We want a robot that carries food from the kitchen to the tables, so waiters stop walking plates. It needs four trays, 10 kg on each and 40 kg in all, each with a flat area of 300 x 340 mm and 160 mm of free height, between 0.3 and 1.1 m off the floor. Add places for four drinks cups, 75 to 85 mm across at the foot. Staff pick the table on a touch screen; a second screen faces forward for adverts. Guests must see which tray is theirs. We'd build 1,000 a year.

Restaurants are tight. At floor level it can take up 600 x 500 mm, it must turn round on the spot within an 800 mm circle, and it should stay under 1.45 m so people see over it. Two people lift it into a van, so 80 kg at most. Fully loaded it should do at least 1 m/s, climb a 1:12 ramp, cross door sills of 15 mm and stop within a metre. A shift is 10 hours at 60 W on average. People will lean on it: allow 200 N square on the touch screen, 200 N down on a cup place and a 200 N kick at the front near the floor. It mustn't break or fall over. Drinks get spilled, so it's to be rated IP43.

We sell through catering equipment dealers. Their fitters have hand tools, and must reach the battery, fuses and motor electronics without taking the trays off. It's an upper-middle product: it has to look good in a dining room, and cost matters after that. We're a sheet metal and machining shop with a small hand assembly crew. We have no welders, and tooling has to pay back over a few years of sales.

---

**Loads that size the robot**

1. **Weight.** The pieces add up to an estimated 70.5 kg, so I specify and size with 70.5 kg empty and 110.5 kg laden.
2. **The lean.** The touch screen tilts back 35 degrees to face a standing person. A 200 N push square to it gives 164 N rearward and 115 N down, 1,204 mm above the floor. This case governs the tower and the rear support.

**Trays between two columns**

3. **Two columns, open at both sides.** On a single mast, each 10 kg load sits about 200 mm out and bends its bracket with 20 N m. Held at both ends, a tray's load puts about 49 N on each column. The front column also carries both screens.
4. **Tray stack.** Trays are 399 x 429 mm at a pitch of 206 mm. A steel carrier inside each takes the load, and blue lamps along both sides mark the tray to unload. The lowest stands on four legs on the deck; the upper three hang between the columns and can be set up to 20 mm lower. The cups hang behind the rear post, clear of the food.
5. **Stiff front uprights.** Two aluminium extrusions reach 792 mm up from the deck. A plain 20 x 40 profile (about 13,200 mm⁴) under half the push, 82 N at 916 mm, would bend 23 mm. A 22 mm fin raises this to about 84,000 mm⁴ and cuts the bend to 3.6 mm.

**Turning in 800 mm and keeping grip on a sill**

6. **Drive wheels in the middle.** With driven wheels at the rear castors' place, 173 mm back, the head would swing on a radius of at least 474 mm, a 950 mm circle. With the axle at mid-length, the cup holders set the circle: 2 x 358.6 = 717 mm.
7. **Rockers, not springs.** Each milled aluminium rocker has the drive wheel 72 mm behind its pivot and the front castor 98 mm ahead. Driving forward, the castor trails by 20 mm, so 78/150 = 52% of the pivot's load reaches the tyre at any payload. Springs set for the empty robot, about 160 N a tyre, would need a floor friction of 0.35 on the laden ramp; the rockers need about 0.25.
8. **Travel.** With the castors trailing, an 18 mm ridge under both drive wheels turns the rockers against the body by about 8.9 degrees, and under both front castors by 5. Rubber buffers stop them at 9 and 5.
9. **Hub motors.** The laden ramp takes 90 N, plus about 22 N of rolling drag: 112 x 0.0825 / 2 = 4.6 N m a wheel against 5 rated. A geared motor would have to lie inboard, where only 43 mm remains between rocker and battery guide.
10. **Pivot shaft.** One stainless shaft, turned to 20 mm at its ends, carries both rockers. Laden, a tyre's 230 N acts 73.5 mm outside the middle of the shaft's block, and the front castor's 210 N acts 27.5 mm outside it. Together they make 22.7 N m, or 29 MPa in the shaft.

**Staying upright under a lean**

11. **Anti-tip rollers.** The push tips with 164 x 1.204 = 197 N m. With the rear castors trailing outward, their contact at 193 mm, weight and downward push resist with only 189 N m. To bear at 253 mm even when trailing inward, a castor would sweep to 331 mm and make the base over 70 mm longer. Two acetal rollers at 253 mm, 1.5 mm off the floor, give 692 x 0.261 + 115 x 0.496 = 238 N m, less what the small tilt onto them costs.
12. **Gentle brakes.** Drivers and spring-applied brakes are each held to 5 N m a wheel: 2 x 5 / 0.0825 = 121 N. I estimate that the rear castors lift at 166 N with 10 kg on the top tray alone.

**Seeing, touching and stopping**

13. **Sensors.** A lidar looks through a slot under the tub. Two depth cameras look up, and a third watches the floor ahead.
14. **Bumper.** It floats on two 12 mm plungers in four ball bushes, so that a corner hit doesn't jam it. It trips after 1.5 mm, at 2 x 0.74 N/mm x 11.7 mm = 17 N, and stops at 8 mm.
15. **Stop button.** One contact cuts the drivers' enable and drops their relays, which closes the brakes. The other is read by the board in the column.

**Power and service through one door**

16. **Battery.** 25.6 V x 25 Ah = 640 Wh. It lies low on the bottom plate and slides out rearward.
17. **Drawer.** Power board, fuses and both motor drivers sit on a drawer above the battery. It leaves through the same doorway with the tower in place.
18. **Cables.** Motor leads leave the hollow axles in slack loops and follow the drawer out. Supply and Ethernet rise through the deck, with plug pairs there so that the tower can part from the base. Wires near cut edges are sleeved, braided or tied clear.

**How each family is made**

- Plates, deck, brackets and drawer: S235, laser cut, bent and tapped, zinc plated or powder coated. Steel parts are screwed or clinched together, as there are no welders. The display frame is 5052 aluminium.
- Pillars, posts, shafts and blocks: sawn, turned, drilled or reamed from bar. Only the rockers are milled from plate.
- Uprights: 6063 extrusion, sawn and tapped.
- Covers and trays: 23 injection moulds in ABS, PC-ABS and PC. Bent sheet can't follow the flared columns or form the trays' closed dishes. Walls are mostly 3 mm, drafted, with slides for side openings.
- Bought: hub motors, drivers, castors, ball bushes, battery, computers, screens, sensors, switches and fasteners.

**Order of assembly**

1. Screw pillars and battery guides to the bottom plate.
2. Hang shelves, sensors, bumper guide and running gear under the top plate. Lower this onto the pillars and slide in the drawer.
3. Fit base cover, tub pan and the deck with its uprights.
4. Fit front cover, bands, skirt and bumper, then the rollers from below.
5. Lower tub and liners over the uprights. Fit the upper trays from the top down.
6. Fit head bracket, neck, head and display, then lid, lowest tray, touch panel, cup brackets and outer shells. Stick on the warning label.
7. Add the cup holders, slide in the battery and close the door.

**Check against the brief**

- Volume 1,000 a year: the processes suit it. Cost and tooling payback: not costed; 23 moulds are the main risk. Both must be worked out before the moulds are ordered. Looks: moulded covers hide the frame; the buyer has still to judge them.
- Tray area: met, the mat is 355 x 385 mm. Free height: met, 181 mm under the bracket screws with the trays at their top setting; a tray set 30 mm lower would leave only 151 mm over the one below, so the slots stop it at 20 mm, for 161 mm. Tray floors: met, 365 to 983 mm.
- Payload 10 kg a tray: to be tested, above all for sag in the middle of the tray.
- Cups: met, 96 mm inside at the foot.
- Touch screen, advert screen and tray marking: met.
- Floor space: met, 529 x 445 mm, or 589 x 445 mm once the rollers have moved. Turning circle: met, 717 mm. Height: met, 1,288 mm.
- Mass: 70.5 kg by estimate, within the limit; to be weighed.
- Speed: met, 138 rpm gives 1.19 m/s. Ramp: only 8% torque in hand over an assumed rolling drag, so to be tested.
- Stopping: braking takes 1.19² x 110.5 / (2 x 121) = 0.65 m, which leaves 0.3 s to react. To be tested on the level. Down the 1:12 ramp, 121 - 90 = 31 N and the rolling drag are all that slow it. Without the drag it would need 1.19² x 110.5 / (2 x 31) = 2.5 m from full speed, so the controller holds it to 0.4 m/s on ramps marked in its map, and from a metre before them. Even brakes a tenth weak, with 109 - 90 = 19 N to spare, then stop it in 0.4² x 110.5 / (2 x 19) = 0.47 m. To be tested laden.
- Sills of 15 mm: the travel suffices going forward, but a square edge is near what the front castors can climb. To be tested. Missed in reverse, where the low rollers meet the sill first. At sills marked in its map, the controller therefore turns it round to cross forward.
- Ten hours: met when new. With 5% kept for the brake release, 0.95 x 640 / 60 = 10.1 h. An aged pack will fall short. The controller then sends it to top up at its dock between errands: 7 A x 25.6 V = 179 W, less the 60 W it may draw meanwhile, gives 119 Wh an hour.
- Lean on the screen: for a push at its middle, the tilt leaves an estimated margin of 11%. To be tested; a sudden shove can still tip it. At the glass's top edge 200 x 0.098 = 20 N m more uses up nearly all of that margin, so it may tip there: missed. The rollers must move 60 mm back, on stiffer brackets: 692 x 0.321 + 115 x 0.556 = 286 N m against 217, less the tilt. The brackets have to be worked out anew: a sole that rises at 15 degrees, to lead sills under the roller, gains 83 x 0.268 = 22 mm on the way to the leg, where the arm has only 17 mm of height. The floor length grows to 589 mm. Sills must be tried with them there, and so must the ramp's foot, where they touch down.
- Cup place: the bracket's leg sees 111 MPa with the load at the cup's middle and 213 MPa with it at the holder's outer rim, against a yield of 235; leg, strap and moulding are to be tested with the load at the rim. Kick: strength to be tested. Neither load tips the robot: at most 200 x 0.182 = 36 N m acts about the rear castors, trailing inward, against 692 x 0.161 = 111 N m.
- IP43: missed. Laps, lips and foam seals shed spills, but the underside is open round the wheels. Boards and drivers need closed housings, whose heat must be worked out; hub motors and bumper switches are bought to IP43 or better. The whole robot must then be tested with spray and a 1 mm wire.
- Dealer service: met, through the rear door with hand tools.

Other risks: a sideways push of about 90 N at head height starts to rock the empty robot, the price of a narrow base. A harder lean can tip it. The brief sets no sideways load, and wheels and castors 25 mm further out would mean a new base for 692 x 0.025 / 1.204 = 14 N more. Ballast up to the 80 kg limit would add only about as much, and use up the ramp's torque. This hazard stays open: the buyer must be asked what sideways push it has to stand, as that sets the base's width. It must pass the 10 degree tilt test for appliances, and a label under the advert screen warns against leaning on its side. The lidar is blind to the rear, so the controller reverses only where it must. A watch to the rear is missed: a depth camera on the rear post, below the cup holders, must look behind and stop it. Its window, its view past the rollers and its cable's way through the tub have to be worked out, and the navigation computer needs one more socket for it. With a flat battery the brakes stay on, and pushing takes about 121 N. That can tip it, so the controller shuts it down at 5% charge, which is 32 Wh: a latch on the control board, through which the key switch is wired, drops the main relay until the key is turned off and on. Switched on again with the brake release key turned, it stays on: 60 W and the brakes' 0.7 A x 25.6 V = 18 W leave 32 / 78 = 0.4 h to push it to its dock.

**Open points**

The model below lacks three changes: the rollers' move, the rear camera and the closed housings.

- Release waits for these three, for the costing, for the buyer's verdict on the looks and answer on the sideways push, for the controller's ramp speed, its limit on reversing, its turn at sills, its top-ups and its shutdown at 5% charge to be programmed and tried, and for every test named above.

design.py (build123d, millimetres) builds the pieces and their assembly, and ends with product, the parts list, where each made piece names the folder of its shop programs. Its other words: bodies: what moves as one, the first standing still; joins: how the copies of a body hold; joints: a tree, each at 0 in the pose drawn; stops: copies that meet at the end of a range; rolls: how it runs on the floor; springs: their two ends; order: each copy with the way it comes from, and how far; show: about six seconds of the product at work; along: threaded on before the wire is fixed; carries: the load of its use; yearly: how many are made in a year; spec: the ratings, loads, sizes and flows of such a product; drives: what moves each axis; tools: tool points with their payload; harnesses: wires and cables with their ends, holds and runs, cut to length. Part 1 of 5:

FILE: design.py
"""Four-tray restaurant delivery robot. x forward, y left, z up, from the floor between the drive wheels."""

from functools import cache
from itertools import cycle
from math import cos, radians, sin, sqrt, tan

from build123d import *


# Covers in general
WALL = 3
SEAM = 0.3
COVE, ROOT_R = WALL / 2, 0.8  # in the inside corners between walls, and at the roots of lips
GATE_POCKET_W, GATE_POCKET_DEPTH = 9, 0.5  # a gate in a seam is sunk, so that its vestige clears the neighbour
LAP, LAP_PLAY = 6, 0.1  # half-wall laps behind the seams of the base
DRAFT = 0.8  # degrees, on bosses and wells
BOSS_D, BOSS_PILOT = 8.4, 3.3  # for 4.2 thread-forming screws
SMALL_PILOT, BOARD_PILOT_DEPTH = 2.3, 8.4  # for 2.9 thread-forming screws
WELL_D, WELL_BORE = 13.4, 9  # sunk seats of the cover screws
CLEAR = {3: 3.4, 4: 4.5, 5: 5.5, 6: 6.6, 8: 9}  # ISO 273 medium
WIDE_CLEAR = 5  # for M4 in skirt and bands, whose shrinkage scatters over 400 mm
WASHERS = {5: (5.3, 10, 1), 6: (6.4, 12, 1.6), 12: (13, 24, 2.5)}  # ISO 7089: bore, outside, thickness

# Base: one plan for skirt, band, cover and tub
BASE_L, BASE_W, BASE_R = 516, 444, 118
CORNER_X, CORNER_Y = BASE_L / 2 - BASE_R, BASE_W / 2 - BASE_R
SKIRT_Z, SKIRT_TOP, SKIRT_LIP = 28, 87, 12
LIP_R = 96  # clear of the castors' swing
BAND_Z, BAND_TOP, BAND_FRONT_TOP, BAND_LEAN = 88, 210, 150, 1.3
BAND_DROP_X = (162, 212)
BAND_SEAM_X, BAND_SEAM = -5, 0.8
BAND_SLOT = [(-300, 153), (0, 153), (16, 162), (88, 162), (72, 187), (-300, 187)]
BAND_SLOT_END_Y = 96
BUMPER_PROUD, BUMPER_TRAVEL, BUMPER_WEB = 9, 8, [(222, 60), (247, 112)]  # it stands so far ahead of the skirt's plan, and leads the tub by 7 mm
BUMPER_END = CORNER_X + 1
SKIRT_SCREWS = [(x, s * y) for x, y in ((102, 205), (-116, 205), (-241, 96)) for s in (1, -1)]
BAND_SCREWS = [(230, 84), (230, -84)]
BUMPER_SCREWS = [(241, s * y) for y in (56, 100) for s in (1, -1)]  # in the skirt's plan
KEY_X, KEY_Z, KEY_SOCKET, PANEL_HOLE = 121, 66, 2, 16.2  # 16 mm panel cut-out
COVER_Z, COVER_SHOULDER, COVER_TOP, COVER_INSET, COVER_LEAN, COVER_CHAMFER = 118, 214, 232, 4.2, 0.95, 26
ISLAND_X, ISLAND_L, ISLAND_W, ISLAND_R, ISLAND_TOP = -37, 310, 276, 45, 264
COVER_SCREWS = [(x, y) for x in (35, -110) for y in (116, -116)]
SCOOP_X, SCOOP_Z, SCOOP_LEAN, SCOOP_W, SCOOP_FLARE = 228, 207, 45, 180, 2
SCOOP = Plane((SCOOP_X, 0, SCOOP_Z), (0, 1, 0), (cos(radians(SCOOP_LEAN)), 0, sin(radians(SCOOP_LEAN))))
PANE_L, PANE_W, PANE_T = 174, 46, 2
LAMP_Y, LAMP_Z, LAMP_L, LAMP_H = 129, 168, 76, 10
LAMP_BOARD_X, LAMP_HOLES = 227, 40
LIDAR_X, LIDAR_D = 158, 70
COVER_SEAM_X = LIDAR_X  # the front cover draws off forward, from lidar, cameras, computer and control board
FLOOR_EYE_X, FLOOR_EYE_Z, FLOOR_EYE_DIP = 244, 165, 15  # this camera sees the floor from 150 mm ahead of the bumper
FLOOR_EYE = Plane((FLOOR_EYE_X, 0, FLOOR_EYE_Z), (0, 1, 0), (cos(radians(FLOOR_EYE_DIP)), 0, -sin(radians(FLOOR_EYE_DIP))))
PORT_Z, PORT_L, PORT_H, PORT_RIM = 164, 76, 20, 4  # its window
DOCK_X, DOCK_W, DOCK_Z, DOCK_TOP, DOCK_GAP = 0.6 - BASE_L / 2, 160, 37, 198, 0.5  # the dock panel is the door to battery, fuses and drawer
DOORWAY_TOP, DOCK_RIB_Y = 191, 38
ANGLE_Y, ANGLE_W, ANGLE_LEG, ANGLE_HOLE = 72, 18, 27, 20
STANDOFF_L, STANDOFF_AF, STANDOFF_THREAD = 20, 7, 8  # two standoffs fix the drawer and carry the door
CONTACT_Z, CONTACT_L, CONTACT_W, CONTACT_T, CONTACT_R, CONTACT_HOLES = (155, 133), 70, 10, 6, 1, 44
DOOR_UNITS_Z, DOOR_UNITS_Y, SLEEVE_D = 178, (56, 0, -56), 6  # charge socket, dock receiver and brake release
PAN_Z, TUB_Z, TUB_TOP, TUB_SHOULDER = 265, 274, 320, 5
LID_TOP = 341
LID_LAP, SPILL_LIP = 18, 6  # lips round the openings of tub and pan keep spills out of the base
TUB_SCREWS = [(x, y) for x in (120, -195) for y in (110, -110)]
TUB_WAY, TUB_WAY_SIZE = (223, 5), (28, 130)  # for the cables
SPEAKERS, SPEAKER_PITCH, SPEAKER_Z = [(-25, 170), (-25, -170)], 63, 276

# Column, neck and rear post. A section is (face, y of the corner's centre, corner radius, slant of the cheek).
TUB_SECTION = (BASE_L / 2 - TUB_SHOULDER, CORNER_Y, BASE_R - TUB_SHOULDER, 1)
COLUMN_SECTION, COLUMN_SEAM = (252, 122, 14, 25), 222
POST_SECTION, POST_SEAM = (251, 60, 14, 40), 214
FLARE_TOP, FLARE_ROWS = 400, 9
COLUMN_TOE, COLUMN_SWEEP_TOP = 172, 392
POST_TOE, POST_SWEEP_TOP = 186, 362
COLUMN_TOP, POST_TOP, POST_ARCH = 1045, 1120, 72
LINER_X, LINER_R, LINER_SLANT = 202, 8, 8
RECESS_X, RECESS_W, RECESS_Z, RECESS_SILL = 240, 202, 406, 2.4
DISPLAY_W, DISPLAY_H, DISPLAY_Z = 194, 345, 839  # 15
SILL_Z, SILL_H, SILL_T = DISPLAY_Z - DISPLAY_H / 2 - 4, 5, 2  # the ledge between the display and the plain panel
LABEL_Z, LABEL_SIZE, LABEL_T = 640, (80, 24), 0.3  # it warns against leaning on the robot's side
COLUMN_SCREWS, COLUMN_WELL = [(y, z) for z in (450, 625, 1033) for y in (70, -70)], 18
POST_SCREWS, POST_WELL = [(0, z) for z in (440, 690, 890, 1070)], 24
LINER_SCREW_Z, LINER_PILOT = (440, 1030), 3.2
LINER_SLIP = 3  # the lower screws fix a liner; the upper ones lie in slots, as it shrinks and grows against the uprights
COLUMN_GATE, COLUMN_LINER_GATE = (RECESS_X - WALL / 2, 0, COLUMN_TOP - SEAM), (LINER_X + WALL / 2, 20, TUB_TOP + SEAM)
POST_GATE, POST_LINER_GATE = (WALL / 2 - TUB_SECTION[0], 0, TUB_TOP + SEAM), (-LINER_X - WALL / 2, 0, TUB_TOP + SEAM)
NECK_TOP, NECK_TIP, NECK_TIP_R, NECK_TIP_W = 1241, 66, 95, 320
NECK_OUTER = (COLUMN_SECTION[0], 53, NECK_TOP, 90, 60)  # upright x, depth behind the screen, level z, two bend radii
NECK_SEAM = (COLUMN_SEAM, 78, 1219, 80, 55)
NECK_INNER = (LINER_X, 92, 1213, 70, 50)
NECK_PULL = 10  # degrees forward of upright
NECK_SCREWS = [(104, 84, 1213, 9, 15), (180, 104, 1135, 24, 25)]  # x, y, z, well depth, pilot depth
STOP_X = 100

# Head
HEAD_X, HEAD_Z, HEAD_LEAN = 243, 1204, 35
HEAD = Plane((HEAD_X, 0, HEAD_Z), (0, 1, 0), (cos(radians(HEAD_LEAN)), 0, sin(radians(HEAD_LEAN))))
HEAD_W, HEAD_H, HEAD_R, HEAD_T = 294, 204, 48, 32
GLASS_INSET, GLASS_T = 4, 2
TOUCH_W, TOUCH_H, TOUCH_V = 217, 136, -4  # 10
COLLAR_W, COLLAR_H, COLLAR_R = 262, 150, 30
HEAD_SCREWS = [(u, v) for u in (70, -70) for v in (-32, 38)]
HEAD_WAY_V, HEAD_WAY_W, HEAD_WAY_H, SHELL_WAY_W = -15, 100, 58, 76  # cable way
SCREEN_SCREWS, SCREEN_STUD, HEAD_PAD = [(44, TOUCH_V), (-44, TOUCH_V)], -13, 4  # driven from the neck through the cable way
GASKET_INSET, GASKET_W, GASKET_T, GASKET_FITTED = 14.3, 2, 1.5, 1
HEAD_DRAINS, DRAIN_SIZE = [(u, -94.5) for u in (80, -80)], (16, 4)  # at the lowest line of the gutter round the gasket's wall
ANDROID_V, ANDROID_HOLES, ANDROID_BOSS = 51, (104, 46), 7

# Trays
TRAY_L, TRAY_W, TRAY_R, TRAY_H = 399, 429, 70, 28
TRAY_WALL, TRAY_FLOOR, TRAY_DISH = 2.5, 18.5, 19
TRAY_FIRST, TRAY_PITCH = 346, 206
TRAY_Z = [TRAY_FIRST + k * TRAY_PITCH for k in range(4)]
TRAY_ADJUST = 20  # the upper trays can be set so much lower, which leaves 161 mm over the tray below
TRAY_SCREWS = [(x, y) for x in (-135, 0, 135) for y in (150, -150)]
TRAY_RIBS_X, TRAY_RIBS_Y = (-100, 0, 100), (-120, 0, 120)
TRAY_BOARD_X, TRAY_BOARD_Y, TRAY_BOARD_HOLES, TRAY_BOARD_Z = 158, -34, 24, 7
PLUG_WINDOW_X, PLUG_WINDOW = 181, (24, 44)  # a tray's lead is unplugged from below
LEAD_HOLE, LEAD_HOLES = 12, [(-62, z) for z in (TRAY_FIRST - 10, *[z - TRAY_ADJUST - 22 for z in TRAY_Z[1:]])]
LENS_L, LENS_TOP_L, LENS_H = 204, 166, 16
LENS_HOLES, LENS_BOARD, LENS_BOARD_Z = 120, 11.5, 9
MAT_T, MAT_INSET = 1.5, TRAY_DISH + 3
CARRIER_T, CARRIER_SIZE, STUD_D = 2, 356, 7.14  # four tapped, clinched feet are screwed from below, so that the tray's floor has no hole
LEDGE_L, LEDGE_W, LEDGE_LEG, LEDGE_HOLE, LEDGE_NUT, LEDGE_PITCH = 52, 24, 69, 42, 23, 12.5
LEDGE_SCREWS = [(0, -LEDGE_PITCH / 2), (0, LEDGE_PITCH / 2)]  # into one double slot nut
SLIDER_W = 12  # a steel slider in the liner's slot takes the pressure of each bracket's screws
CARRIER_HOLE = 7.5  # round the tray's bosses, with room for its shrinkage
CARRIER_Z = TRAY_FLOOR - TRAY_WALL - CARRIER_T

# Cup holders
CUP_X, CUP_Y, CUP_Z = -283, 118, (484, 905)
CUP_D, CUP_H, CUP_WALL, CUP_HOLES = 104, 92, 2.5, 32
CUP_FOOT_D, CUP_FOOT_H = 62, 20
CUP_PAD = 4 - CUP_FOOT_H  # under the screw heads
STRAP_Z, STRAP_H, STRAP_LEG = 56, 24, 38
RAIL_Y, RAIL_W, RAIL_T, RAIL_R = 108, 16, 12, 2

# Frame, all of it
PLATE_T, TOP_T, BRACKET_T, HEAVY_T = 6, 4, 3, 4
EDGE_BREAK = 0.3  # on the cut edges of bottom plate and bumper bar, which a hand meets under the skirt
BOTTOM_Z, SHELF_Z, TOP_Z, DECK_Z = 32, 100, 196, 282
FLOOR, SHELF_TOP, TOP_FACE, DECK_TOP = BOTTOM_Z + PLATE_T, SHELF_Z + PLATE_T, TOP_Z + TOP_T, DECK_Z + PLATE_T
SHELF_EDGE, SHELF_WING, SHELF_INSET, BOTTOM_W = 107, 94, 8, 200
DECK_ENDS, DECK_W, DECK_FLANGE, DECK_FLANGE_BACK = (-232, 250), 256, 30, 12
DECK_WINDOWS = [((-40, -47), 150, 114), ((-55, 78), 120, 52), ((145, -58), 90, 66)]
DOOR_SCREWS = [(s * ANGLE_Y, SHELF_TOP + ANGLE_HOLE) for s in (1, -1)]
PILLAR_AF, POST_D, POST_CHAMFER = 13, 25, 1
LONG_PILLARS = [(x, y) for x in (94, -94) for y in (90, -90)]
SHORT_PILLARS = [(x, s * y) for x, y in ((117, 106), (170, 183), (-120, 146), (-170, 183)) for s in (1, -1)]
POSTS = [(x, y) for x in (72, -150) for y in (110, -110)]
RISERS = [(-136, 32), (30, 68)]  # where the column's supply and its Ethernet climb
GROMMET_HOLE = 20
SHELF_WAYS = [(121, 1.5), (KEY_X, -177)]  # for the leads of the bumper switches and the key switch
UPRIGHT_T, UPRIGHT_W, UPRIGHT_TOP, SLOT_PITCH = 20, 40, 1080, 20  # 20 x 40 profile, slot 6
UPRIGHT_X = LINER_X + WALL + UPRIGHT_T / 2
UPRIGHT_IN, UPRIGHT_OUT = UPRIGHT_X - UPRIGHT_T / 2, UPRIGHT_X + UPRIGHT_T / 2
FIN_L, FIN_T, FIN_PORT = 22, 14, (26.5, 13)  # the front uprights reach into the column's corners, to be stiff in the driving direction
FRONT_Y, REAR_Y = 105, 50
FRONT_SLOT, REAR_SLOT, FACE_SLOT = FRONT_Y + SLOT_PITCH / 2, REAR_Y + SLOT_PITCH / 2, FRONT_Y - SLOT_PITCH / 2
UPRIGHTS = [(1, FRONT_Y), (1, -FRONT_Y), (-1, REAR_Y), (-1, -REAR_Y)]  # end of the robot, y
SLOTS = [(1, FRONT_SLOT), (1, -FRONT_SLOT), (-1, REAR_SLOT), (-1, -REAR_SLOT)]
PORTS = [(end * UPRIGHT_X, y + s * SLOT_PITCH / 2) for end, y in UPRIGHTS for s in (1, -1)] + [(UPRIGHT_X + FIN_PORT[0], s * (FRONT_Y + FIN_PORT[1])) for s in (1, -1)]
TRAY_FEET = [(end * (LINER_X - LEDGE_HOLE), y) for end, y in SLOTS]
LID_SCREWS = [(end * 140, y) for end, y in SLOTS]
LEG_L, LEG_D, LEG_NECK, LEG_THREAD = TRAY_FIRST - DECK_TOP, 9, 8, 8  # the lowest tray's legs snap through grommets in the lid, and stand on the deck
LEG_TIP, LEG_TIP_L, LEG_HOLE, LEG_TOMMY = 5, 4, 5.5, 3
FOOT_L, FOOT_H, FOOT_W, FOOT_SCREW_X, FOOT_SCREW_Z = 36, 28, 24, 25, 19
FRAME_SCREW_Z, FRAME_W, DISPLAY_HOLES = (648, 1030), 216, (150, 300)
HEAD_BRACKET_Z = (1050, 1071)

# Running gear, all of it
# On each side one rocker carries the drive wheel and the front castor, so that the tyres bear 43 to 46% of the weight at any load.
# Its pivot lies high, so that braking presses the front castor down and leaves the body level.
WHEEL_D, WHEEL_W, WHEEL_Y = 165, 50, 182
AXLE_Z, AXLE_D, AXLE_FLAT, AXLE_END_Y, AXLE_LEAD_Y = WHEEL_D / 2, 16, 6, 104, 112
PIVOT_X, PIVOT_Z, PIVOT_D, PIVOT_PLAY, PIVOT_BAR = 72, 160, 20, 0.04, 22
ROCK_WHEEL_UP, ROCK_CASTOR_UP = 9, 5  # degrees: an 18 mm ridge under either
ROCKER_Y, ROCKER_T, ROCKER_R, ROCKER_COVE, ROCKER_ROOM = 136, 30, 4, 12, 3
ROCKER_ROOF, ROCKER_ARCH, ROCKER_WAIST, ROCKER_HEEL, ROCKER_PAD = 70, (-30, 46), 22, 28, 36
JOURNAL_D, JOURNAL_L, JOURNAL_FLANGE, JOURNAL_T, JOURNAL_TIGHT = 23, 11.5, 30, 1.5, 0.05  # flanged composite bush, ISO 3547
SHIM_D, SHIM_T, END_WASHER_T, END_PLAY = 28, 1, 3, 0.2  # DIN 988 and ISO 7094
HANGER_L, HANGER_T, HANGER_UNDER, HANGER_HOLES, HANGER_RELIEF = 60, 20, 18, 44, (14, 9)  # the pivot blocks hang right under the front deck posts
HANGER_Y = ROCKER_Y - ROCKER_T / 2 - JOURNAL_T - SHIM_T - HANGER_T / 2
HANGER_SCREWS = [(PIVOT_X + k * HANGER_HOLES / 2, s * HANGER_Y) for s in (1, -1) for k in (1, -1)]
PIVOT_SHOULDER, PIVOT_END = HANGER_Y - HANGER_T / 2, ROCKER_Y + ROCKER_T / 2 + JOURNAL_T + END_PLAY
BUFFER_D, BUFFER_H, BUFFER_STUD, BUFFER_ARM = 20, 15, 10, 56
BUFFERS = [(PIVOT_X + k * BUFFER_ARM, s * ROCKER_Y) for s in (1, -1) for k in (1, -1)]
CAP_L, CAP_W, CAP_T, CAP_R, CAP_HOLES, CAP_GAP = 46, 25, 12, 1, 30, 0.5  # the cap lies in the axle's flat, whose ends keep the axle from sliding
SEAT_Z = AXLE_Z - AXLE_FLAT + CAP_GAP
CASTOR_X, REAR_CASTOR = 170, (-173, 142)
CASTORS = [(x, s * y) for x, y in ((CASTOR_X, ROCKER_Y), REAR_CASTOR) for s in (1, -1)]
STEM_L, STEM_AF, STEM_COLLAR, STEM_WAY = 25, 22, 5, (CASTOR_X + 6, 68)  # the front castors rise through the shelf
CASTOR_D, CASTOR_W, CASTOR_TRAIL, CASTOR_HOLES, CASTOR_HOLE, CASTOR_SHEET = 75, 25, 20, (61.5, 51.5), 8.2, 2.5
# Two anti-tip rollers under the skirt's rear edge catch a lean on the head. They hang from the same face as the rear castors, which sets their gap to the floor
ROLLER_X, ROLLER_D, ROLLER_GAP, ROLLER_CHAMFER = -253, 20, 1.5, 1
ROLLER_Z = ROLLER_GAP + ROLLER_D / 2
ROLLER_SLEEVE_BORE, ROLLER_SLEEVE_D, ROLLER_SLEEVE_L = 5.3, 8, 12
ROLLER_WASHER_D, ROLLER_WASHER_T = 15, 1  # ISO 7093
ROLLER_PLAY = 0.2  # in the bore and at each face
ROLLER_BORE, ROLLER_W = ROLLER_SLEEVE_D + ROLLER_PLAY, ROLLER_SLEEVE_L - 2 * ROLLER_PLAY
SPUR_X, SPUR_Y, SPUR_L, SPUR_FLANGE, SPUR_HOLE, SPUR_HOLES = -210, 84, 36, 23, 15, 20  # a roller's bracket; y is its outer face
SPUR_RAMP, SPUR_EYE_R, SPUR_COVE, SPUR_R = 15, 8.5, 15, 4  # its lower edge rises by so many degrees, and leads a ridge under the roller
SPUR_SCREWS = [(SPUR_X + k * SPUR_HOLES / 2, s * (SPUR_Y + SPUR_HOLE)) for s in (1, -1) for k in (1, -1)]
SPUR_TAB_W, SPUR_TAB_H, SPUR_TAB_R, SPUR_TAB_HOLE = 8, 5, 2, 9.3  # a tab locates it in the shelf
SPUR_TABS = [(SPUR_X + SPUR_L / 2 + HEAVY_T + SPUR_TAB_W / 2, s * (SPUR_Y - HEAVY_T / 2)) for s in (1, -1)]
PLUNGER_Y, PLUNGER_Z, PLUNGER_D, PLUNGER_L = 32, 65, 12, 100
BUSH_D, BUSH_L, BUSH_CHAMFER = 21, 30, 0.5  # linear ball bush LM12UU
BUSH_GROOVE_D, BUSH_GROOVE, CIRCLIP_T = 20, (3.5, 4.8), 1.2  # a DIN 471 ring in each groove holds it in its block
BAR_Z, BAR_INSETS, BAR_FLANGE = 81, (4.7, 29), 88  # the bar backs the bumper's wall round both corners
BAR_X = BASE_L / 2 + BUMPER_PROUD - BAR_INSETS[1] - 2 * HEAVY_T
BLOCK_L, BLOCK_W, BLOCK_Z, BLOCK_HOLES, BLOCK_PITCH = 20, 120, 50, 104, 58  # the plungers run in ball bushes, so that a corner hit doesn't jam them
BLOCK_STOP = 6  # the head of a screw ends the travel ahead of the bushes
BLOCKS_X = [BAR_X - BUMPER_TRAVEL - BLOCK_STOP - BLOCK_L / 2 - k * BLOCK_PITCH for k in (0, 1)]
BLOCK_SCREWS = [(x, s * BLOCK_HOLES / 2) for x in BLOCKS_X for s in (1, -1)]
CLIP_GROOVE_D, CLIP_GROOVE_W, CLIP_D, CLIP_T = 10, 1.25, 20, 1.2  # DIN 6799, size 10
CLIP_AT = BAR_X - BLOCKS_X[0] + BUSH_L / 2 + WASHERS[12][2]  # from the plunger's nose
PLUNGER_SPRING_D, PLUNGER_SPRING_WIRE, PLUNGER_SPRING_COILS, PLUNGER_SPRING_FREE = 16, 1.1, 6, 32
PLUNGER_SPRING_X = BAR_X - CLIP_AT - CLIP_T
PLUNGER_SPRING_FITTED = BLOCK_PITCH - BUSH_L - 2 * WASHERS[12][2] - CLIP_T
SWITCH_HOLES, SWITCH_GAP, SWITCH_TRIP = 32, 15, 1.5  # the tails break the beams after so much travel
SWITCH_ROOT = PLUNGER_D / 2 + 2  # from the beam to the root of the slot
SWITCH_X = BAR_X - PLUNGER_L - SWITCH_TRIP
SWITCH_SCREWS = [(SWITCH_X, s * PLUNGER_Y + k * SWITCH_HOLES / 2) for s in (1, -1) for k in (1, -1)]
MOTOR_SLOTS, MOTOR_POLES = 27, 30
MAGNETS_D, BACK_IRON_T, BACK_IRON_W = 128, 2.5, 28

# Turned outsides as (diameter, z)
PIVOT_FIT = PIVOT_D - PIVOT_PLAY
PIVOT_JOURNAL = [(PIVOT_FIT - 1, -PIVOT_END), (PIVOT_FIT, 1 - PIVOT_END), (PIVOT_FIT, -PIVOT_SHOULDER), (PIVOT_BAR, -PIVOT_SHOULDER)]
LEG_BARB = LID_TOP - WALL - 2 - DECK_TOP
LEG_FOOT = [(LEG_TIP - 2, -LEG_TIP_L), (LEG_TIP, 1.5 - LEG_TIP_L), (LEG_TIP, 0), (LEG_NECK, 0), (LEG_D, 3)]
LEG_HEAD = [(LEG_D, LEG_BARB - 0.5), (LEG_NECK, LEG_BARB), (LEG_NECK, LEG_L), (4, LEG_L), (4, LEG_L + LEG_THREAD - 0.5), (3, LEG_L + LEG_THREAD)]
PLUNGER_PROFILE = [(PLUNGER_D - 0.6, 0), (PLUNGER_D, 0.8), (PLUNGER_D, PLUNGER_L - 0.8), (PLUNGER_D - 0.6, PLUNGER_L)]
ROLLER_PROFILE = [(ROLLER_D - 2 * ROLLER_CHAMFER, 0), (ROLLER_D, ROLLER_CHAMFER), (ROLLER_D, ROLLER_W - ROLLER_CHAMFER), (ROLLER_D - 2 * ROLLER_CHAMFER, ROLLER_W)]
PILLAR_THREAD, POST_THREAD, UPRIGHT_THREAD, UNIT_THREAD, STEM_THREAD = 14, 18, 17, 7, 28  # depths of blind threads

# Electrics, all of it
BATTERY_L, BATTERY_W, BATTERY_H, BATTERY_REAR = 340, 150, 60, DOCK_X + WALL + STANDOFF_L  # the pack slides out rearward on the bottom plate
LUG_Y, LUG_W, LUG_T = 30, 20, 3
OUTLET_SIZE, OUTLET_TOP = (15, 32, 24), 52  # where the leads leave the pack
RUNNER_L, RUNNER_T, RUNNER_PLAY, RUNNER_FOOT, RUNNER_LIP = 160, 2, 1, 22, 10
RUNNER_SCREWS = [(x, y) for y in (91, -91) for x in (65, -65)]
BOARD_T, BOARD_R, SPACER_H, SOCKET_H, TIE_MOUNT_H = 1.6, 2, 8, 6, 5
BOARD_Z = SHELF_TOP + SPACER_H
POWER_AT, POWER_SIZE = (-131, 0), (150, 120)
DRAWER_W, DRAWER_FRONT, DRAWER_EARS, DRAWER_NOTCH = 125, 58, 156, (38, 13)  # power board and servo drivers slide out through the doorway on a drawer
DRAWER_TOP = SHELF_TOP + BRACKET_T
POWER_Z = DRAWER_TOP + SPACER_H
GUIDE_D, GUIDE_HEAD, GUIDE_H, GUIDE_PLAY = 10, 17, 6.5, 0.3
GUIDE_PROFILE = [(GUIDE_D, 0), (GUIDE_D, BRACKET_T + GUIDE_PLAY), (GUIDE_HEAD - 2, BRACKET_T + GUIDE_PLAY), (GUIDE_HEAD, BRACKET_T + GUIDE_PLAY + 1), (GUIDE_HEAD, GUIDE_H)]
GUIDES = [(x, s * (DRAWER_W / 2 + GUIDE_PLAY + GUIDE_D / 2)) for x in (-92, -150) for s in (1, -1)]
CONTROL_AT, CONTROL_SIZE = (170, -70), (80, 84)
HUB_Z, HUB_SIZE, HUB_BOSS, HUB_PEG = 460, (96, 70), 7, (24, -30.2)
BOARD_MARGIN = 5  # from a board's edges to its screws
TRAY_BOARD_SIZE, TRAY_LAMP_SIZE, FRONT_LAMP_SIZE = (28, 48), (170, 11), (68, 12)
COMPUTER_AT, COMPUTER_SIZE = (169, 40), (90, 110)
COMPUTER_SOCKETS = {"lidar": (143, -8), "control": (160, -8), "left camera": (177, -8), "right camera": (194, -8), "floor camera": (133, 40), "ethernet": (133, 70)}
ANDROID_SIZE, ANDROID_SOCKETS, TOUCH_SOCKET = (112, 54), {"display": -30, "hub": 0, "ethernet": 30}, (98, -10, -10)
DISPLAY_T, DISPLAY_SOCKET, SPEAKER_FLANGE = 8, (-62, 90, -5), 1.5
KEY_DEPTH, CHARGE_DEPTH, STOP_DEPTH, RECEIVER_DEPTH, RELEASE_DEPTH = 26, 14, 17, 16, 24  # behind their panels
DRIVER_X, DRIVER_Y, DRIVER_SIZE, DRIVER_HOLES, DRIVER_TAB = 2, 30, (76, 56, 30), 94, 3.4
DRIVER_SOCKETS, DRIVER_MOUTH = {"supply": (-27, 17, 9), "signals": (-9, 14, 6), "phases": (9, 14, 8), "feedback": (27, 18, 9)}, 33  # on top: x, length and width
CAMERA_Y, CAMERA_SIZE, CAMERA_BACK, CAMERA_HOLES = 42, (80, 24, 22), 27, 56
SENSOR_BRACKET_T, SENSOR_BRACKET_SCREWS = 2, [(x, s * y) for x, y in ((180, 62), (132, 47)) for s in (1, -1)]
CAMERA_FOOT_SCREWS = [(235, 49), (235, -49)]
LIDAR_HOLES, LIDAR_PLUG_X = 40, 140
TOP_TIES = [(x, -74) for x in (-45, 55)]  # bridges for cable ties
KEY_TIES = [(152, -118), (152, -154)]  # the key switch's lead crosses over the rocker
DECK_TIES = [(-70, 32), (45, 32), (160, 24), (178, 54), (150, -4), (55, 86), (55, -86), (95, 54)]
COLUMN_TIES = [(0, z) for z in (540, 643, 746, 849, 952)] + [(54, z) for z in (385, 525, 665, 805, 945)] + [(24, 370), (-4, 370)]
NECK_TIE_V = 30  # a mount behind the head bracket holds the stop button's wires off its edges
PINS = {  # the nets of the plugs, from pin 1
    "trunk": [
        "+12V", "CAN_H", "KEY_IN", "COIL", "LEFT_SENSE", "DOCK_SENSE", "IR_LEFT", "PRECHARGE", "GND", "CAN_L", "KEY_OUT", "V_SENSE", "RIGHT_SENSE", "CHARGER_SENSE", "IR_RIGHT", "RUN_SENSE"],
    "riser": ["+12V_COLUMN", "CAN_H", "STOP_IN", "GND", "CAN_L", "STOP_OUT"],
    "can": ["CAN_H", "CAN_L", "GND"],
    "driver": ["CAN_H", "CAN_L", "GND", "ENABLE", "RELEASE"],
    "receiver": ["+12V_IR", "GND", "IR_LEFT", "IR_RIGHT"],
    "release": ["STOP_OUT", "RUN", "RELEASE"],
    "computer": ["+12V", "GND", "TX", "RX"],
    "key": ["KEY_IN", "KEY_OUT"],
    "head": ["+12V_COLUMN", "+12V_COLUMN", "GND", "GND", "TX", "RX", "LEFT_P", "LEFT_N", "RIGHT_P", "RIGHT_N"],
    "sound": ["LEFT_P", "LEFT_N", "RIGHT_P", "RIGHT_N"],
    "stop": ["STOP_IN", "STOP_OUT", "STOP_SENSE", "GND"],
    "lamp": ["+12V_LAMP", "LAMP"],
    "phases": ["U", "V", "W"],
    "feedback": ["+5V", "GND", "ENC_A", "ENC_B", "HALL_U", "HALL_V", "HALL_W", "NTC", "BRAKE_P", "BRAKE_N"],
}

SCREW_HEADS = {  # across and high, by standard and diameter
    "ISO4762": {4: (7, 4), 6: (10, 6), 8: (13, 8)},
    "ISO7380": {4: (7.6, 2.2), 5: (9.5, 2.75), 6: (10.5, 3.3), 8: (14, 4.4)},
    "ISO7045": {3: (5.6, 2.4)},
    "ISO10642": {4: (8.96, 2.48)},
    "TAPPING": {2.2: (4.2, 1.8), 2.9: (5.5, 2.4), 4.2: (8, 3.5)},
}
TAPS = {4: (0.7, 3.3), 6: (1, 5), 8: (1.25, 6.8), 12: (1.75, 10.2)}  # pitch and core drill
UP = (Align.CENTER, Align.CENTER, Align.MIN)
DOWN = (Align.CENTER, Align.CENTER, Align.MAX)


# ---------------------------------------------------------------- shared features


def grid(dx, dy, at=(0, 0)):
    """Four points of a hole pattern."""
    return [(at[0] + i * dx / 2, at[1] + j * dy / 2) for i in (1, -1) for j in (1, -1)]


def board_holes(size, at=(0, 0)):
    return grid(size[0] - 2 * BOARD_MARGIN, size[1] - 2 * BOARD_MARGIN, at)


def facing(point, way):
    """A place whose z points the given way; its x lies across the robot, or forward if z does."""
    return Plane(point, (1, 0, 0) if way[1] else (0, 1, 0), way).location


def tiers(length, width, radius, rows, x=0):
    """A body of rounded plan through rows of (z, inset, radius of the edge there)."""
    with BuildPart() as body:
        for z, inset, _ in rows:
            with BuildSketch(Plane((x, 0, z))):
                RectangleRounded(length - 2 * inset, width - 2 * inset, radius - inset)
        loft(ruled=True)
        for z, _, edge in rows:
            if edge:
                fillet(body.edges().filter_by_position(Axis.Z, z - 0.01, z + 0.01), edge)
    return body.part


def base_tiers(*rows):
    return tiers(BASE_L, BASE_W, BASE_R, rows)


def peg(d, length):
    """A drafted boss or core pin: its small end on z = 0, its root below."""
    with BuildPart() as body:
        Cone(d / 2 + length * tan(radians(DRAFT)), d / 2, length, align=DOWN)
    return body.part


def pilot(d, depth):
    """The drafted hole of a thread-forming screw, down from z = 0."""
    taper = depth / 2 * tan(radians(0.55))
    with BuildPart() as hole:
        Cone(d / 2 - taper, d / 2 + taper, depth, align=DOWN)
    return hole.part


def well_bore(length, hole=CLEAR[4]):
    """What is taken out of a screw well, whose floor ends on z = 0."""
    with BuildPart() as bore:
        with Locations((0, 0, -WALL)):
            add(peg(WELL_BORE, length))
        Cylinder(hole / 2, 2 * WALL + 1)
    return bore.part


def rib(length, height, top=1.4):
    """A drafted rib along x, standing on z = 0."""
    root = 2 * height * tan(radians(0.6))
    with BuildPart() as body:
        with BuildSketch():
            Rectangle(length + root, top + root)
        with BuildSketch(Plane.XY.offset(height)):
            Rectangle(length, top)
        loft(ruled=True)
    return body.part


def ahead_of(x):
    """All of the base that lies ahead of x."""
    with BuildPart() as room:
        with Locations((x, 0, 0)):
            Box(BASE_L, BASE_L, TUB_TOP, align=(Align.MIN, Align.CENTER, Align.MIN))
    return room.part


def toward_wall(x, y, z):
    """A place beside the base's wall whose x points at that wall."""
    return Location((x, y, z), (0, 0, (0 if x > 0 else 180) if abs(y) < CORNER_Y else (90 if y > 0 else -90)))


# ---------------------------------------------------------------- base covers


@cache
def skirt_body(wall=0):
    return base_tiers((SKIRT_Z + wall, BAND_LEAN + 1.2 + wall, 8 - wall), (SKIRT_TOP, BAND_LEAN + wall, 0))


def skirt_ring(screws, hole, top, web=()):
    """The skirt all round, with a tucked lower edge, a web that stiffens it, and a ribbed tower at each screw."""
    with BuildPart() as ring:
        add(skirt_body())
        add(skirt_body(WALL), mode=Mode.SUBTRACT)
        with BuildSketch(Plane.XY.offset(SKIRT_Z)):
            RectangleRounded(BASE_L - 2 * SKIRT_LIP, BASE_W - 2 * SKIRT_LIP, LIP_R)
            with Locations(screws):
                Circle(11, mode=Mode.SUBTRACT)
            if web:
                Polygon(*web[::-1], *[(x, -y) for x, y in web], align=None, mode=Mode.SUBTRACT)
        extrude(amount=2 * WALL, mode=Mode.SUBTRACT)
        for x, y in screws:
            with Locations(toward_wall(x, y, SKIRT_Z + WALL) * Pos(9.3, 0)):
                add(rib(7.6, 48))
            with Locations((x, y, top)):
                add(peg(WELL_D, top - SKIRT_Z - 1))
                add(well_bore(top - SKIRT_Z, hole), mode=Mode.SUBTRACT)
    return ring.part


def key_place():
    """On the leaning wall of the skirt."""
    lean = 1.2 / (SKIRT_TOP - SKIRT_Z)
    return facing((KEY_X, BAND_LEAN + (SKIRT_TOP - KEY_Z) * lean - BASE_W / 2, KEY_Z), (0, -1, -lean))


def dock_outline(gap=0, top=DOCK_TOP):
    """Widest where skirt and band meet, for the draft of both"""
    half = [(DOCK_W / 2 + gap - abs(z - BAND_Z) * tan(radians(DRAFT)), z) for z in (DOCK_Z - gap, BAND_Z, top + gap)]
    with BuildSketch() as panel:
        Polygon(*half, *[(-y, z) for y, z in half[::-1]], align=None)
    return panel.sketch


def doorway(gap=DOCK_GAP, top=DOCK_TOP):
    with BuildPart() as way:
        with BuildSketch(Plane.YZ.offset(10 - BASE_L / 2)):
            add(dock_outline(gap, top))
        extrude(amount=-100)
    return way.part


def make_skirt():
    with BuildPart() as skirt:
        add(skirt_ring(SKIRT_SCREWS, WIDE_CLEAR, BAND_Z))
        split(bisect_by=Plane.YZ.offset(CORNER_X), keep=Keep.BOTTOM)
        add(doorway(), mode=Mode.SUBTRACT)
        with Locations(key_place()):
            Cylinder(PANEL_HOLE / 2, 4 * WALL, mode=Mode.SUBTRACT)
    return skirt.part


def make_bumper():
    with BuildPart() as bumper:
        add(skirt_ring(BUMPER_SCREWS, CLEAR[4], BAR_Z, BUMPER_WEB))
        split(bisect_by=Plane.YZ.offset(BUMPER_END))
    return bumper.part


def above_band():
    """All above the band's upper edge, which sweeps down to the front."""
    with BuildPart() as above:
        with BuildSketch(Plane.XZ):
            with BuildLine():
                edge = FilletPolyline((-400, BAND_TOP), (BAND_DROP_X[0], BAND_TOP), (BAND_DROP_X[1], BAND_FRONT_TOP), (400, BAND_FRONT_TOP), radius=30)
                Polyline(edge @ 1, (400, 400), (-400, 400), edge @ 0)
            make_face()
        extrude(amount=400, both=True)
    return above.part


def band_body(wall=0):
    return base_tiers((BAND_Z, BAND_LEAN + wall, 0), (BAND_TOP + 1, wall, 0))


def band_slots():
    """The stepped slot in each side."""
    with BuildPart() as slots:
        for side in (1, -1):
            with BuildSketch(Plane.XZ.offset(side * BAND_SLOT_END_Y)) as slot:
                Polygon(*BAND_SLOT, align=None)
                fillet(slot.vertices(), 3)
            extrude(amount=side * BASE_W / 2)
    return slots.part


def band_ring(screws):
    """The band all round, with a tab under the shelf at each screw."""
    with BuildPart() as band:
        add(band_body())
        add(band_body(WALL), mode=Mode.SUBTRACT)
        add(above_band(), mode=Mode.SUBTRACT)
        add(band_slots(), mode=Mode.SUBTRACT)
        for x, y in screws:
            reach = min(BASE_L / 2 - abs(x), BASE_W / 2 - abs(y)) - WALL
            with BuildSketch(Plane(toward_wall(x, y, BAND_Z) * Pos(reach, 0))):
                RectangleRounded(reach + 8, 14, 1, align=(Align.MAX, Align.CENTER))
            extrude(amount=WALL)
            with Locations((x, y, SHELF_Z)):
                add(peg(9.5, SHELF_Z - BAND_Z - 1))
                add(peg(WIDE_CLEAR, SHELF_Z - BAND_Z), mode=Mode.SUBTRACT)
    return band.part


def band_lap(play=0):
    """Behind the seam, the strip over each slot rests with a tongue in a pocket of the front band"""
    with BuildPart() as lap:
        with Locations((BAND_SEAM_X, 0, BAND_SLOT[-1][1] + WALL)):
            Box(2 * (LAP + play), BASE_W, BAND_TOP, align=UP)
        add(band_body(WALL / 2 - play), mode=Mode.INTERSECT)
    return lap.part


def make_band():
    with BuildPart() as front:
        add(ahead_of(BAND_SEAM_X))
        add(band_lap(), mode=Mode.SUBTRACT)
    with BuildPart() as band:
        add(band_ring(SKIRT_SCREWS[2:]))
        add(front.part, mode=Mode.SUBTRACT)
        add(doorway(), mode=Mode.SUBTRACT)
    return band.part


def make_front_band():
    with BuildPart() as band:
        add(band_ring(SKIRT_SCREWS[:2] + BAND_SCREWS))
        split(bisect_by=Plane.YZ.offset(BAND_SEAM_X + BAND_SEAM))
        add(band_lap(LAP_PLAY), mode=Mode.SUBTRACT)
    return band.part


def cover_inset(z):
    """How far the cover's leaning wall lies inside the base's plan."""
    return COVER_INSET + COVER_LEAN * (z - COVER_Z) / (COVER_SHOULDER - COVER_Z)


def cover_face(y, z):
    """A place on the front of that wall."""
    return facing((BASE_L / 2 - cover_inset(z), y, z), (COVER_SHOULDER - COVER_Z, 0, COVER_LEAN))


@cache
def cover_body(wall=0):
    """The black deck: a chamfered top, the island behind the lidar and the scoop for the cameras."""
    with BuildPart() as body:
        add(base_tiers((COVER_Z, COVER_INSET + wall, 0), (COVER_SHOULDER - 0.4 * wall, COVER_INSET + COVER_LEAN + wall, 10 - wall), (COVER_TOP - wall, COVER_CHAMFER + 0.4 * wall, 14 - wall)))
        add(tiers(ISLAND_L, ISLAND_W, ISLAND_R, [(COVER_TOP - 6, wall, 0), (ISLAND_TOP - wall, 1 + wall, 4.5 - wall)], ISLAND_X))
        fillet(body.edges(Select.NEW), COVE + wall)
        for rise in (0, 30):
            with BuildSketch(SCOOP.offset(rise - wall)):
                Rectangle(SCOOP_W + wall / 2 + 2 * SCOOP_FLARE * rise, 140)
        loft(ruled=True, mode=Mode.SUBTRACT)
        if wall == WALL:
            fillet(body.edges(Select.NEW), COVE)
    return body.part


def lamp_slots():
    with BuildPart() as slots:
        with BuildSketch(Plane.YZ.offset(LAMP_BOARD_X)):
            with Locations((LAMP_Y, LAMP_Z), (-LAMP_Y, LAMP_Z)):
                SlotOverall(LAMP_L, LAMP_H)
        extrude(amount=100)
    return slots.part


def floor_port():
    """The opening for the floor camera"""
    with BuildPart() as port:
        with BuildSketch(Plane.YZ.offset(FLOOR_EYE_X)):
            with Locations((0, PORT_Z)):
                RectangleRounded(PORT_L, PORT_H, 4)
        extrude(amount=100)
    return port.part


def front_cover_screws():
    """Their heads lie flush, behind the band"""
    return [facing((BASE_L / 2 - cover_inset(z), y, z), (1, 0, 0)) for y, z in DOOR_SCREWS]


def countersinks():
    across = SCREW_HEADS["ISO10642"][4][0]
    with BuildPart() as sunk:
        with Locations(front_cover_screws()):
            add(turned([(CLEAR[4], -2 * WALL), (CLEAR[4], (CLEAR[4] - across) / 2), (across, 0), (across, 100)]))
    return sunk.part


def cover_shell():
    """Base cover and front cover before they are parted; the lidar stands in their seam."""
    with BuildPart() as shell:
        add(cover_body())
        add(cover_body(WALL), mode=Mode.SUBTRACT)
        with Locations((LIDAR_X, 0, COVER_TOP)):
            Cylinder(LIDAR_D / 2 + GASKET_FITTED, 4 * WALL, mode=Mode.SUBTRACT)
    return shell.part


def make_base_cover():
    with BuildPart() as rebate:
        add(ahead_of(COVER_SEAM_X))
        add(cover_body(WALL / 2), mode=Mode.SUBTRACT)
    with BuildPart() as cover:
        add(cover_shell())
        split(bisect_by=Plane.YZ.offset(COVER_SEAM_X + LAP), keep=Keep.BOTTOM)
        add(rebate.part, mode=Mode.SUBTRACT)
        with Locations([facing((x, y, TOP_FACE), (0, 0, -1)) for x, y in COVER_SCREWS]):
            add(peg(WELL_D, ISLAND_TOP - TOP_FACE - 1))
            add(well_bore(ISLAND_TOP - TOP_FACE), mode=Mode.SUBTRACT)
        with BuildSketch(Plane.XY.offset(ISLAND_TOP)):  # posts and cables
            with Locations(POSTS):
                Circle(POST_D / 2 + 1)
            with Locations(RISERS):
                Circle(12)
        extrude(amount=-WALL, mode=Mode.SUBTRACT)
        add(doorway(0, DOORWAY_TOP), mode=Mode.SUBTRACT)
    return cover.part


def make_front_cover():
    with BuildPart() as rebate:
        add(cover_body(WALL / 2 - LAP_PLAY))
        split(bisect_by=Plane.YZ.offset(COVER_SEAM_X + LAP + SEAM), keep=Keep.BOTTOM)
    with BuildPart() as cover:
        add(cover_shell())
        split(bisect_by=Plane.YZ.offset(COVER_SEAM_X + SEAM))
        add(rebate.part, mode=Mode.SUBTRACT)
        with BuildSketch(Plane((SCOOP_X - 1, 0, SCOOP_Z - 20))):  # for the two cameras that look up
            RectangleRounded(18, PANE_L - 16, 4)
        extrude(amount=100, mode=Mode.SUBTRACT)
        add([lamp_slots(), floor_port(), countersinks()], mode=Mode.SUBTRACT)
    return cover.part


def make_floor_window():
    """Bonded behind its opening"""
    with BuildPart() as pane:
        with BuildSketch():
            RectangleRounded(PORT_L + 2 * PORT_RIM, PORT_H + 2 * PORT_RIM, 6)
        extrude(amount=PANE_T)
    return pane.part


def make_sensor_window():
    with BuildPart() as pane:
        with BuildSketch():
            RectangleRounded(PANE_L, PANE_W, 8)
        extrude(amount=PANE_T)
    return pane.part


def front_lens_layer(depth):
    """All behind a depth in the cover's wall, seen from the left lamp."""
    inset = cover_inset(LAMP_Z + LAMP_H) + depth
    with BuildPart() as layer:
        with BuildSketch(Plane((-LAMP_BOARD_X, -LAMP_Y, 0))):
            RectangleRounded(BASE_L - 2 * inset, BASE_W - 2 * inset, BASE_R - inset)
        extrude(amount=60, both=True)
    return layer.part

def make_front_lens():
    """It follows the base's corner; x = 0 is the face of its lamp board."""
    with BuildPart() as lens:
        with BuildSketch(Plane.YZ):
            SlotOverall(LAMP_L + 6, LAMP_H + 6)
        extrude(amount=40)
        add(front_lens_layer(WALL + 0.1), mode=Mode.INTERSECT)  # room for the glue
        with BuildSketch(Plane.YZ):
            SlotOverall(LAMP_L - 0.1, LAMP_H - 0.1)
        extrude(amount=40, taper=0.6)
        add(front_lens_layer(0.5), mode=Mode.INTERSECT)
        add(front_lens_layer(WALL + 1.5), mode=Mode.SUBTRACT)
        for y, length in ((LAMP_HOLES / 2, 14.5), (-LAMP_HOLES / 2, 23)):
            with Locations(facing((0, y, 0), (-1, 0, 0))):
                add(peg(4.6, length))
                add(pilot(1.7, 10), mode=Mode.SUBTRACT)
    return lens.part


def make_dock_panel():
    """Its outer face is x = 0. Brass sleeves take the pressure of the two terminals off the plastic"""
    with BuildPart() as panel:
        with BuildSketch(Plane.YZ.offset(WALL)):
            add(dock_outline())
            fillet(vertices().filter_by(lambda v: abs(v.Y - BAND_Z) > 1), 2)
            with Locations([(-CONTACT_HOLES / 2, z) for z in CONTACT_Z] + DOOR_SCREWS):
                Circle(CLEAR[4] / 2, mode=Mode.SUBTRACT)
            with Locations([(CONTACT_HOLES / 2, z) for z in CONTACT_Z]):
                Circle(SLEEVE_D / 2 + 0.2, mode=Mode.SUBTRACT)
            with Locations([(y, DOOR_UNITS_Z) for y in DOOR_UNITS_Y]):
                Circle(PANEL_HOLE / 2, mode=Mode.SUBTRACT)
        extrude(amount=-WALL)
        with Locations([facing((WALL, s * DOCK_RIB_Y, (DOCK_Z + DOORWAY_TOP) / 2), (1, 0, 0)) * Rot(0, 0, 90) for s in (1, -1)]):
            add(rib(DOORWAY_TOP - DOCK_Z - 6, 8, 1.6))
        with Locations(facing((WALL, 0, DOCK_TOP - 3), (1, 0, 0))):  # the upper edge bears on the base cover
            add(rib(DOCK_W - 18, 1.2, 1.6))
    return panel.part


@cache
def pan_body(wall=0):
    return base_tiers((PAN_Z + wall, 8 + 0.4 * wall, 7 - wall), (TUB_Z - 2.4 + 0.4 * wall, 0.62 + wall, 0), (TUB_Z, 0.6 + wall, 0))


def make_tub_pan():
    with BuildPart() as pan:
        add(pan_body())
        add(pan_body(WALL), mode=Mode.SUBTRACT)
        with Locations([(x, y, DECK_Z) for x, y in TUB_SCREWS]):
            add(peg(BOSS_D, DECK_Z - PAN_Z - 1))
            add(pilot(BOSS_PILOT, DECK_Z - PAN_Z - WALL), mode=Mode.SUBTRACT)
        with Locations([(x, y, SPEAKER_Z) for at in SPEAKERS for x, y in grid(SPEAKER_PITCH, SPEAKER_PITCH, at)]):
            add(peg(6, SPEAKER_Z - PAN_Z - 1))
            Cylinder(SMALL_PILOT / 2, SPEAKER_Z - PAN_Z - WALL + 0.8, align=DOWN, mode=Mode.SUBTRACT)
        with Locations([(x, y, PAN_Z + WALL + SPILL_LIP) for x, y in POSTS + RISERS]):  # posts and cables
            add(peg(POST_D + 6, SPILL_LIP + 1))
            add(pilot(POST_D + 2, SPILL_LIP + WALL), mode=Mode.SUBTRACT)
        with BuildSketch(Plane.XY.offset(PAN_Z)):  # sound slots, which drain the pan too
            with Locations(SPEAKERS):
                with GridLocations(7, 0, 7, 1):
                    SlotOverall(52, 3.5, rotation=90)
        extrude(amount=WALL, mode=Mode.SUBTRACT)
    return pan.part


@cache
def tub_body(wall=0):
    return base_tiers((TUB_Z, wall, 0), (TUB_TOP - 15 - 0.15 * wall, 0.5 + wall, 60 - wall), (TUB_TOP - wall, TUB_SHOULDER + 0.75 * wall, COVE * (wall == WALL)))


def make_tub():
    with BuildPart() as tub:
        add(tub_body())
        add(tub_body(WALL), mode=Mode.SUBTRACT)
        add(tiers(TRAY_L, TRAY_W, TRAY_R, [(TUB_TOP - 1, LID_LAP - 2.4, 0), (TUB_TOP + SPILL_LIP, LID_LAP - 2.2, 0)]))
        fillet(tub.edges(Select.NEW), ROOT_R)
        add(tiers(TRAY_L, TRAY_W, TRAY_R, [(TUB_TOP, LID_LAP, 0), (TUB_TOP + SPILL_LIP, LID_LAP - 0.2, 0)]), mode=Mode.SUBTRACT)
        with Locations(TUB_WAY):
            add(tiers(*TUB_WAY_SIZE, 6, [(TUB_TOP - 1, -2.4, 0), (TUB_TOP + SPILL_LIP, -2.2, 0)]))
            fillet(tub.edges(Select.NEW), ROOT_R)
            add(tiers(*TUB_WAY_SIZE, 6, [(TUB_TOP, 0, 0), (TUB_TOP + SPILL_LIP, -0.2, 0)]), mode=Mode.SUBTRACT)
        with BuildSketch(Plane.XY.offset(TUB_TOP)):  # under the lid, for the uprights and for the cables
            RectangleRounded(TRAY_L - 2 * LID_LAP, TRAY_W - 2 * LID_LAP, TRAY_R - LID_LAP)
            with Locations([(end * UPRIGHT_X, y) for end, y in UPRIGHTS]):
                RectangleRounded(UPRIGHT_T + 2, UPRIGHT_W + 2, 1.5)
            with Locations(pair(UPRIGHT_OUT, FRONT_Y + FIN_PORT[1])):
                with Locations((FIN_L + 1, 0)):
                    RectangleRounded(FIN_L + 5, FIN_T + 2, 2.5, align=(Align.MAX, Align.CENTER))
            with Locations(TUB_WAY):
                RectangleRounded(*TUB_WAY_SIZE, 6)
        extrude(amount=-WALL, mode=Mode.SUBTRACT)
    return tub.part


@cache
def lid_body(wall=0):
    return tiers(TRAY_L, TRAY_W, TRAY_R, [(TUB_TOP, wall, 0), (TUB_TOP + 7 - 0.4 * wall, 0.5 + wall, 6 - wall), (LID_TOP - wall, 16 + 0.4 * wall, 8 - wall)])


def make_tub_lid():
    with BuildPart() as lid:
        add(lid_body())
        add(lid_body(WALL), mode=Mode.SUBTRACT)
        with Locations([facing((x, y, DECK_TOP), (0, 0, -1)) for x, y in LID_SCREWS]):
            add(peg(WELL_D, LID_TOP - DECK_TOP - 1))
            add(well_bore(LID_TOP - DECK_TOP), mode=Mode.SUBTRACT)
        with BuildSketch(Plane.XY.offset(LID_TOP)):  # for the grommets of the tray's legs
            add(holes((LEAD_HOLE, TRAY_FEET)))
        extrude(amount=-WALL, mode=Mode.SUBTRACT)
    return lid.part


# ---------------------------------------------------------------- column, neck and post


def half_width(section, x):
    """How far a section reaches to each side at x."""
    face, cy, r, slant = section
    ahead, a = x - (face - r), radians(slant)
    return cy + (sqrt(r * r - ahead * ahead) if ahead > r * sin(a) else (r - ahead * sin(a)) / cos(a))


def outline(section, z, back, way, wall=0):
    """A flat face, round corners and slanted cheeks that run to x = back; way -1 turns it to the rear."""
    face, cy, r, slant = section
    cx, r, a = face - r, r - wall, radians(slant)
    wide, corner = half_width((cx + r, cy, r, slant), back), (cx + r * sin(a), cy + r * cos(a))
    with BuildSketch(Plane((0, 0, z), (way, 0, 0), (0, 0, 1))) as sketch:
        with BuildLine():
            Line((cx + r, -cy), (cx + r, cy))
            RadiusArc((cx + r, cy), corner, -r)
            Polyline(corner, (back, wide), (back, -wide), (corner[0], -corner[1]))
            RadiusArc((corner[0], -corner[1]), (cx + r, -cy), -r)
        make_face()
    return sketch.sketch


def flare(section, z):
    """The section at z, on the way from the tub's plan to a column's."""
    share = sin(radians(90 * (z - TUB_TOP) / (FLARE_TOP - TUB_TOP)))
    return tuple(a + (b - a) * share for a, b in zip(TUB_SECTION, section))


def flare_levels(start=TUB_TOP + SEAM):
    return [start + (FLARE_TOP - start) * k / (FLARE_ROWS - 1) for k in range(FLARE_ROWS)]


def bay(seam, toe, top, way):
    """The tray bay from the side: the white edge comes down a column and sweeps into the tub's rim."""
    with BuildPart() as room:
        with BuildSketch(Plane((0, way * 400, 0), (way, 0, 0), (0, -way, 0))):
            with BuildLine():
                Polyline((toe, TUB_TOP + 1.5), (toe, 200), (0, 200), (0, 1300), (seam, 1300), (seam, top))
                TangentArc((seam, top), (toe, TUB_TOP + 1.5), tangent=(0, -1))
            make_face()
        extrude(amount=800)
    return room.part


def column_bay():
    return bay(COLUMN_SEAM, COLUMN_TOE, COLUMN_SWEEP_TOP, 1)


def post_bay():
    return bay(POST_SEAM, POST_TOE, POST_SWEEP_TOP, -1)


def arch(section, back, way, wall):
    """A section run up from the flare and over the post's arched top."""
    face, cy, r, slant = section
    centre_y, centre_z = half_width(POST_SECTION, POST_SEAM) - POST_ARCH, POST_TOP - POST_ARCH
    with BuildPart() as body:
        for x in (back, face - wall):
            reach = cy + (r - wall - (x - face + r) * sin(radians(slant))) / cos(radians(slant)) - centre_y
            with BuildSketch(Plane.YZ.offset(way * x)):
                RectangleRounded(2 * (centre_y + reach), 2 * (centre_z + reach), reach)
        loft(ruled=True)
        fillet(body.faces().sort_by(Axis((0, 0, 0), (way, 0, 0)))[-1].edges(), r - wall)
        split(bisect_by=Plane.XY.offset(FLARE_TOP))
    return body.part


def gate_pocket(gate):
    """Across the edge of a wall that faces along x."""
    with BuildPart() as pocket:
        with Locations(gate):
            Box(3 * WALL, GATE_POCKET_W, 2 * GATE_POCKET_DEPTH)
    return pocket.part


def recess(wall):
    """It rises from a sloping sill up the column, and runs out on the neck under the head."""
    with BuildPart() as room:
        for rise in (0, 18):
            low = RECESS_Z - RECESS_SILL * rise - 0.2 * wall
            with BuildSketch(Plane.YZ.offset(RECESS_X - wall + rise)):
                with Locations((0, (low + NECK_TOP) / 2)):
                    RectangleRounded(RECESS_W + 1.4 * rise + wall, NECK_TOP - low, 5 + 0.7 * rise + wall / 2)
        loft(ruled=True)
        if not wall:
            fillet(room.faces().sort_by(Axis.X)[0].edges(), COVE)
    return room.part


@cache
def column_body(wall=0):
    with BuildPart() as body:
        loft([outline(flare(COLUMN_SECTION, z), z, CORNER_X - 20, 1, wall) for z in flare_levels()])
        extrude(outline(COLUMN_SECTION, FLARE_TOP, CORNER_X - 20, 1, wall), amount=COLUMN_TOP - SEAM - FLARE_TOP, dir=(0, 0, 1))
        add(recess(wall), mode=Mode.SUBTRACT)
        if wall == WALL:
            fillet(body.edges(Select.NEW).filter_by_position(Axis.Z, TUB_TOP, COLUMN_TOP - WALL), COVE)
    return body.part


def make_column_shell():
    length = RECESS_X - WALL - LINER_X - COLUMN_WELL
    with BuildPart() as shell:
        add(column_body())
        with Locations(facing((RECESS_X, 0, SILL_Z), (1, 0, 0))):
            add(rib(RECESS_W + 2 * SILL_H, SILL_H, SILL_T))
        add(column_bay(), mode=Mode.SUBTRACT)
        add(column_body(WALL), mode=Mode.SUBTRACT)
        add(gate_pocket(COLUMN_GATE), mode=Mode.SUBTRACT)
        with Locations((RECESS_X, 0, DISPLAY_Z)):
            Box(3 * WALL, DISPLAY_W + 2, DISPLAY_H + 2, mode=Mode.SUBTRACT)
        with Locations([facing((LINER_X + COLUMN_WELL, y, z), (-1, 0, 0)) for y, z in COLUMN_SCREWS]):
            add(peg(BOSS_D, length + 1))
            add(pilot(BOSS_PILOT, length), mode=Mode.SUBTRACT)
    return shell.part


def post_levels():
    """The levels of the post's flare, each with the factor that keeps its sloping wall thick."""
    return [(z, 1 + 0.3 * cos(radians(90 * k / (FLARE_ROWS - 1))) ** 2) for k, z in enumerate(flare_levels())]


@cache
def post_body(wall=0):
    with BuildPart() as body:
        loft([outline(flare(POST_SECTION, z), z, CORNER_X - 20, -1, wall * more) for z, more in post_levels()])
        add(arch(POST_SECTION, POST_SEAM - 10, -1, wall))
    return body.part


def strap_notches():
    """Where the cup brackets leave the post."""
    with BuildPart() as notches:
        with BuildSketch(Plane.XZ):
            with Locations([(-UPRIGHT_OUT - HEAVY_T - 0.5, z + STRAP_Z + STRAP_H / 2) for z in CUP_Z]):
                Polygon((0, -STRAP_H / 2 - 0.5), (20, -STRAP_H / 2 - 1.5), (20, STRAP_H / 2 + 1.5), (0, STRAP_H / 2 + 0.5), align=None)
        extrude(amount=400, both=True)
    return notches.part


def make_post_shell():
    length = POST_SECTION[0] - WALL - LINER_X - POST_WELL
    with BuildPart() as shell:
        add(post_body())
        add(post_bay(), mode=Mode.SUBTRACT)
        add(post_body(WALL), mode=Mode.SUBTRACT)
        add([strap_notches(), gate_pocket(POST_GATE)], mode=Mode.SUBTRACT)
        with Locations([facing((-LINER_X - POST_WELL, y, z), (1, 0, 0)) for y, z in POST_SCREWS]):
            add(peg(BOSS_D, length + 1))
            add(pilot(BOSS_PILOT, length), mode=Mode.SUBTRACT)
    return shell.part
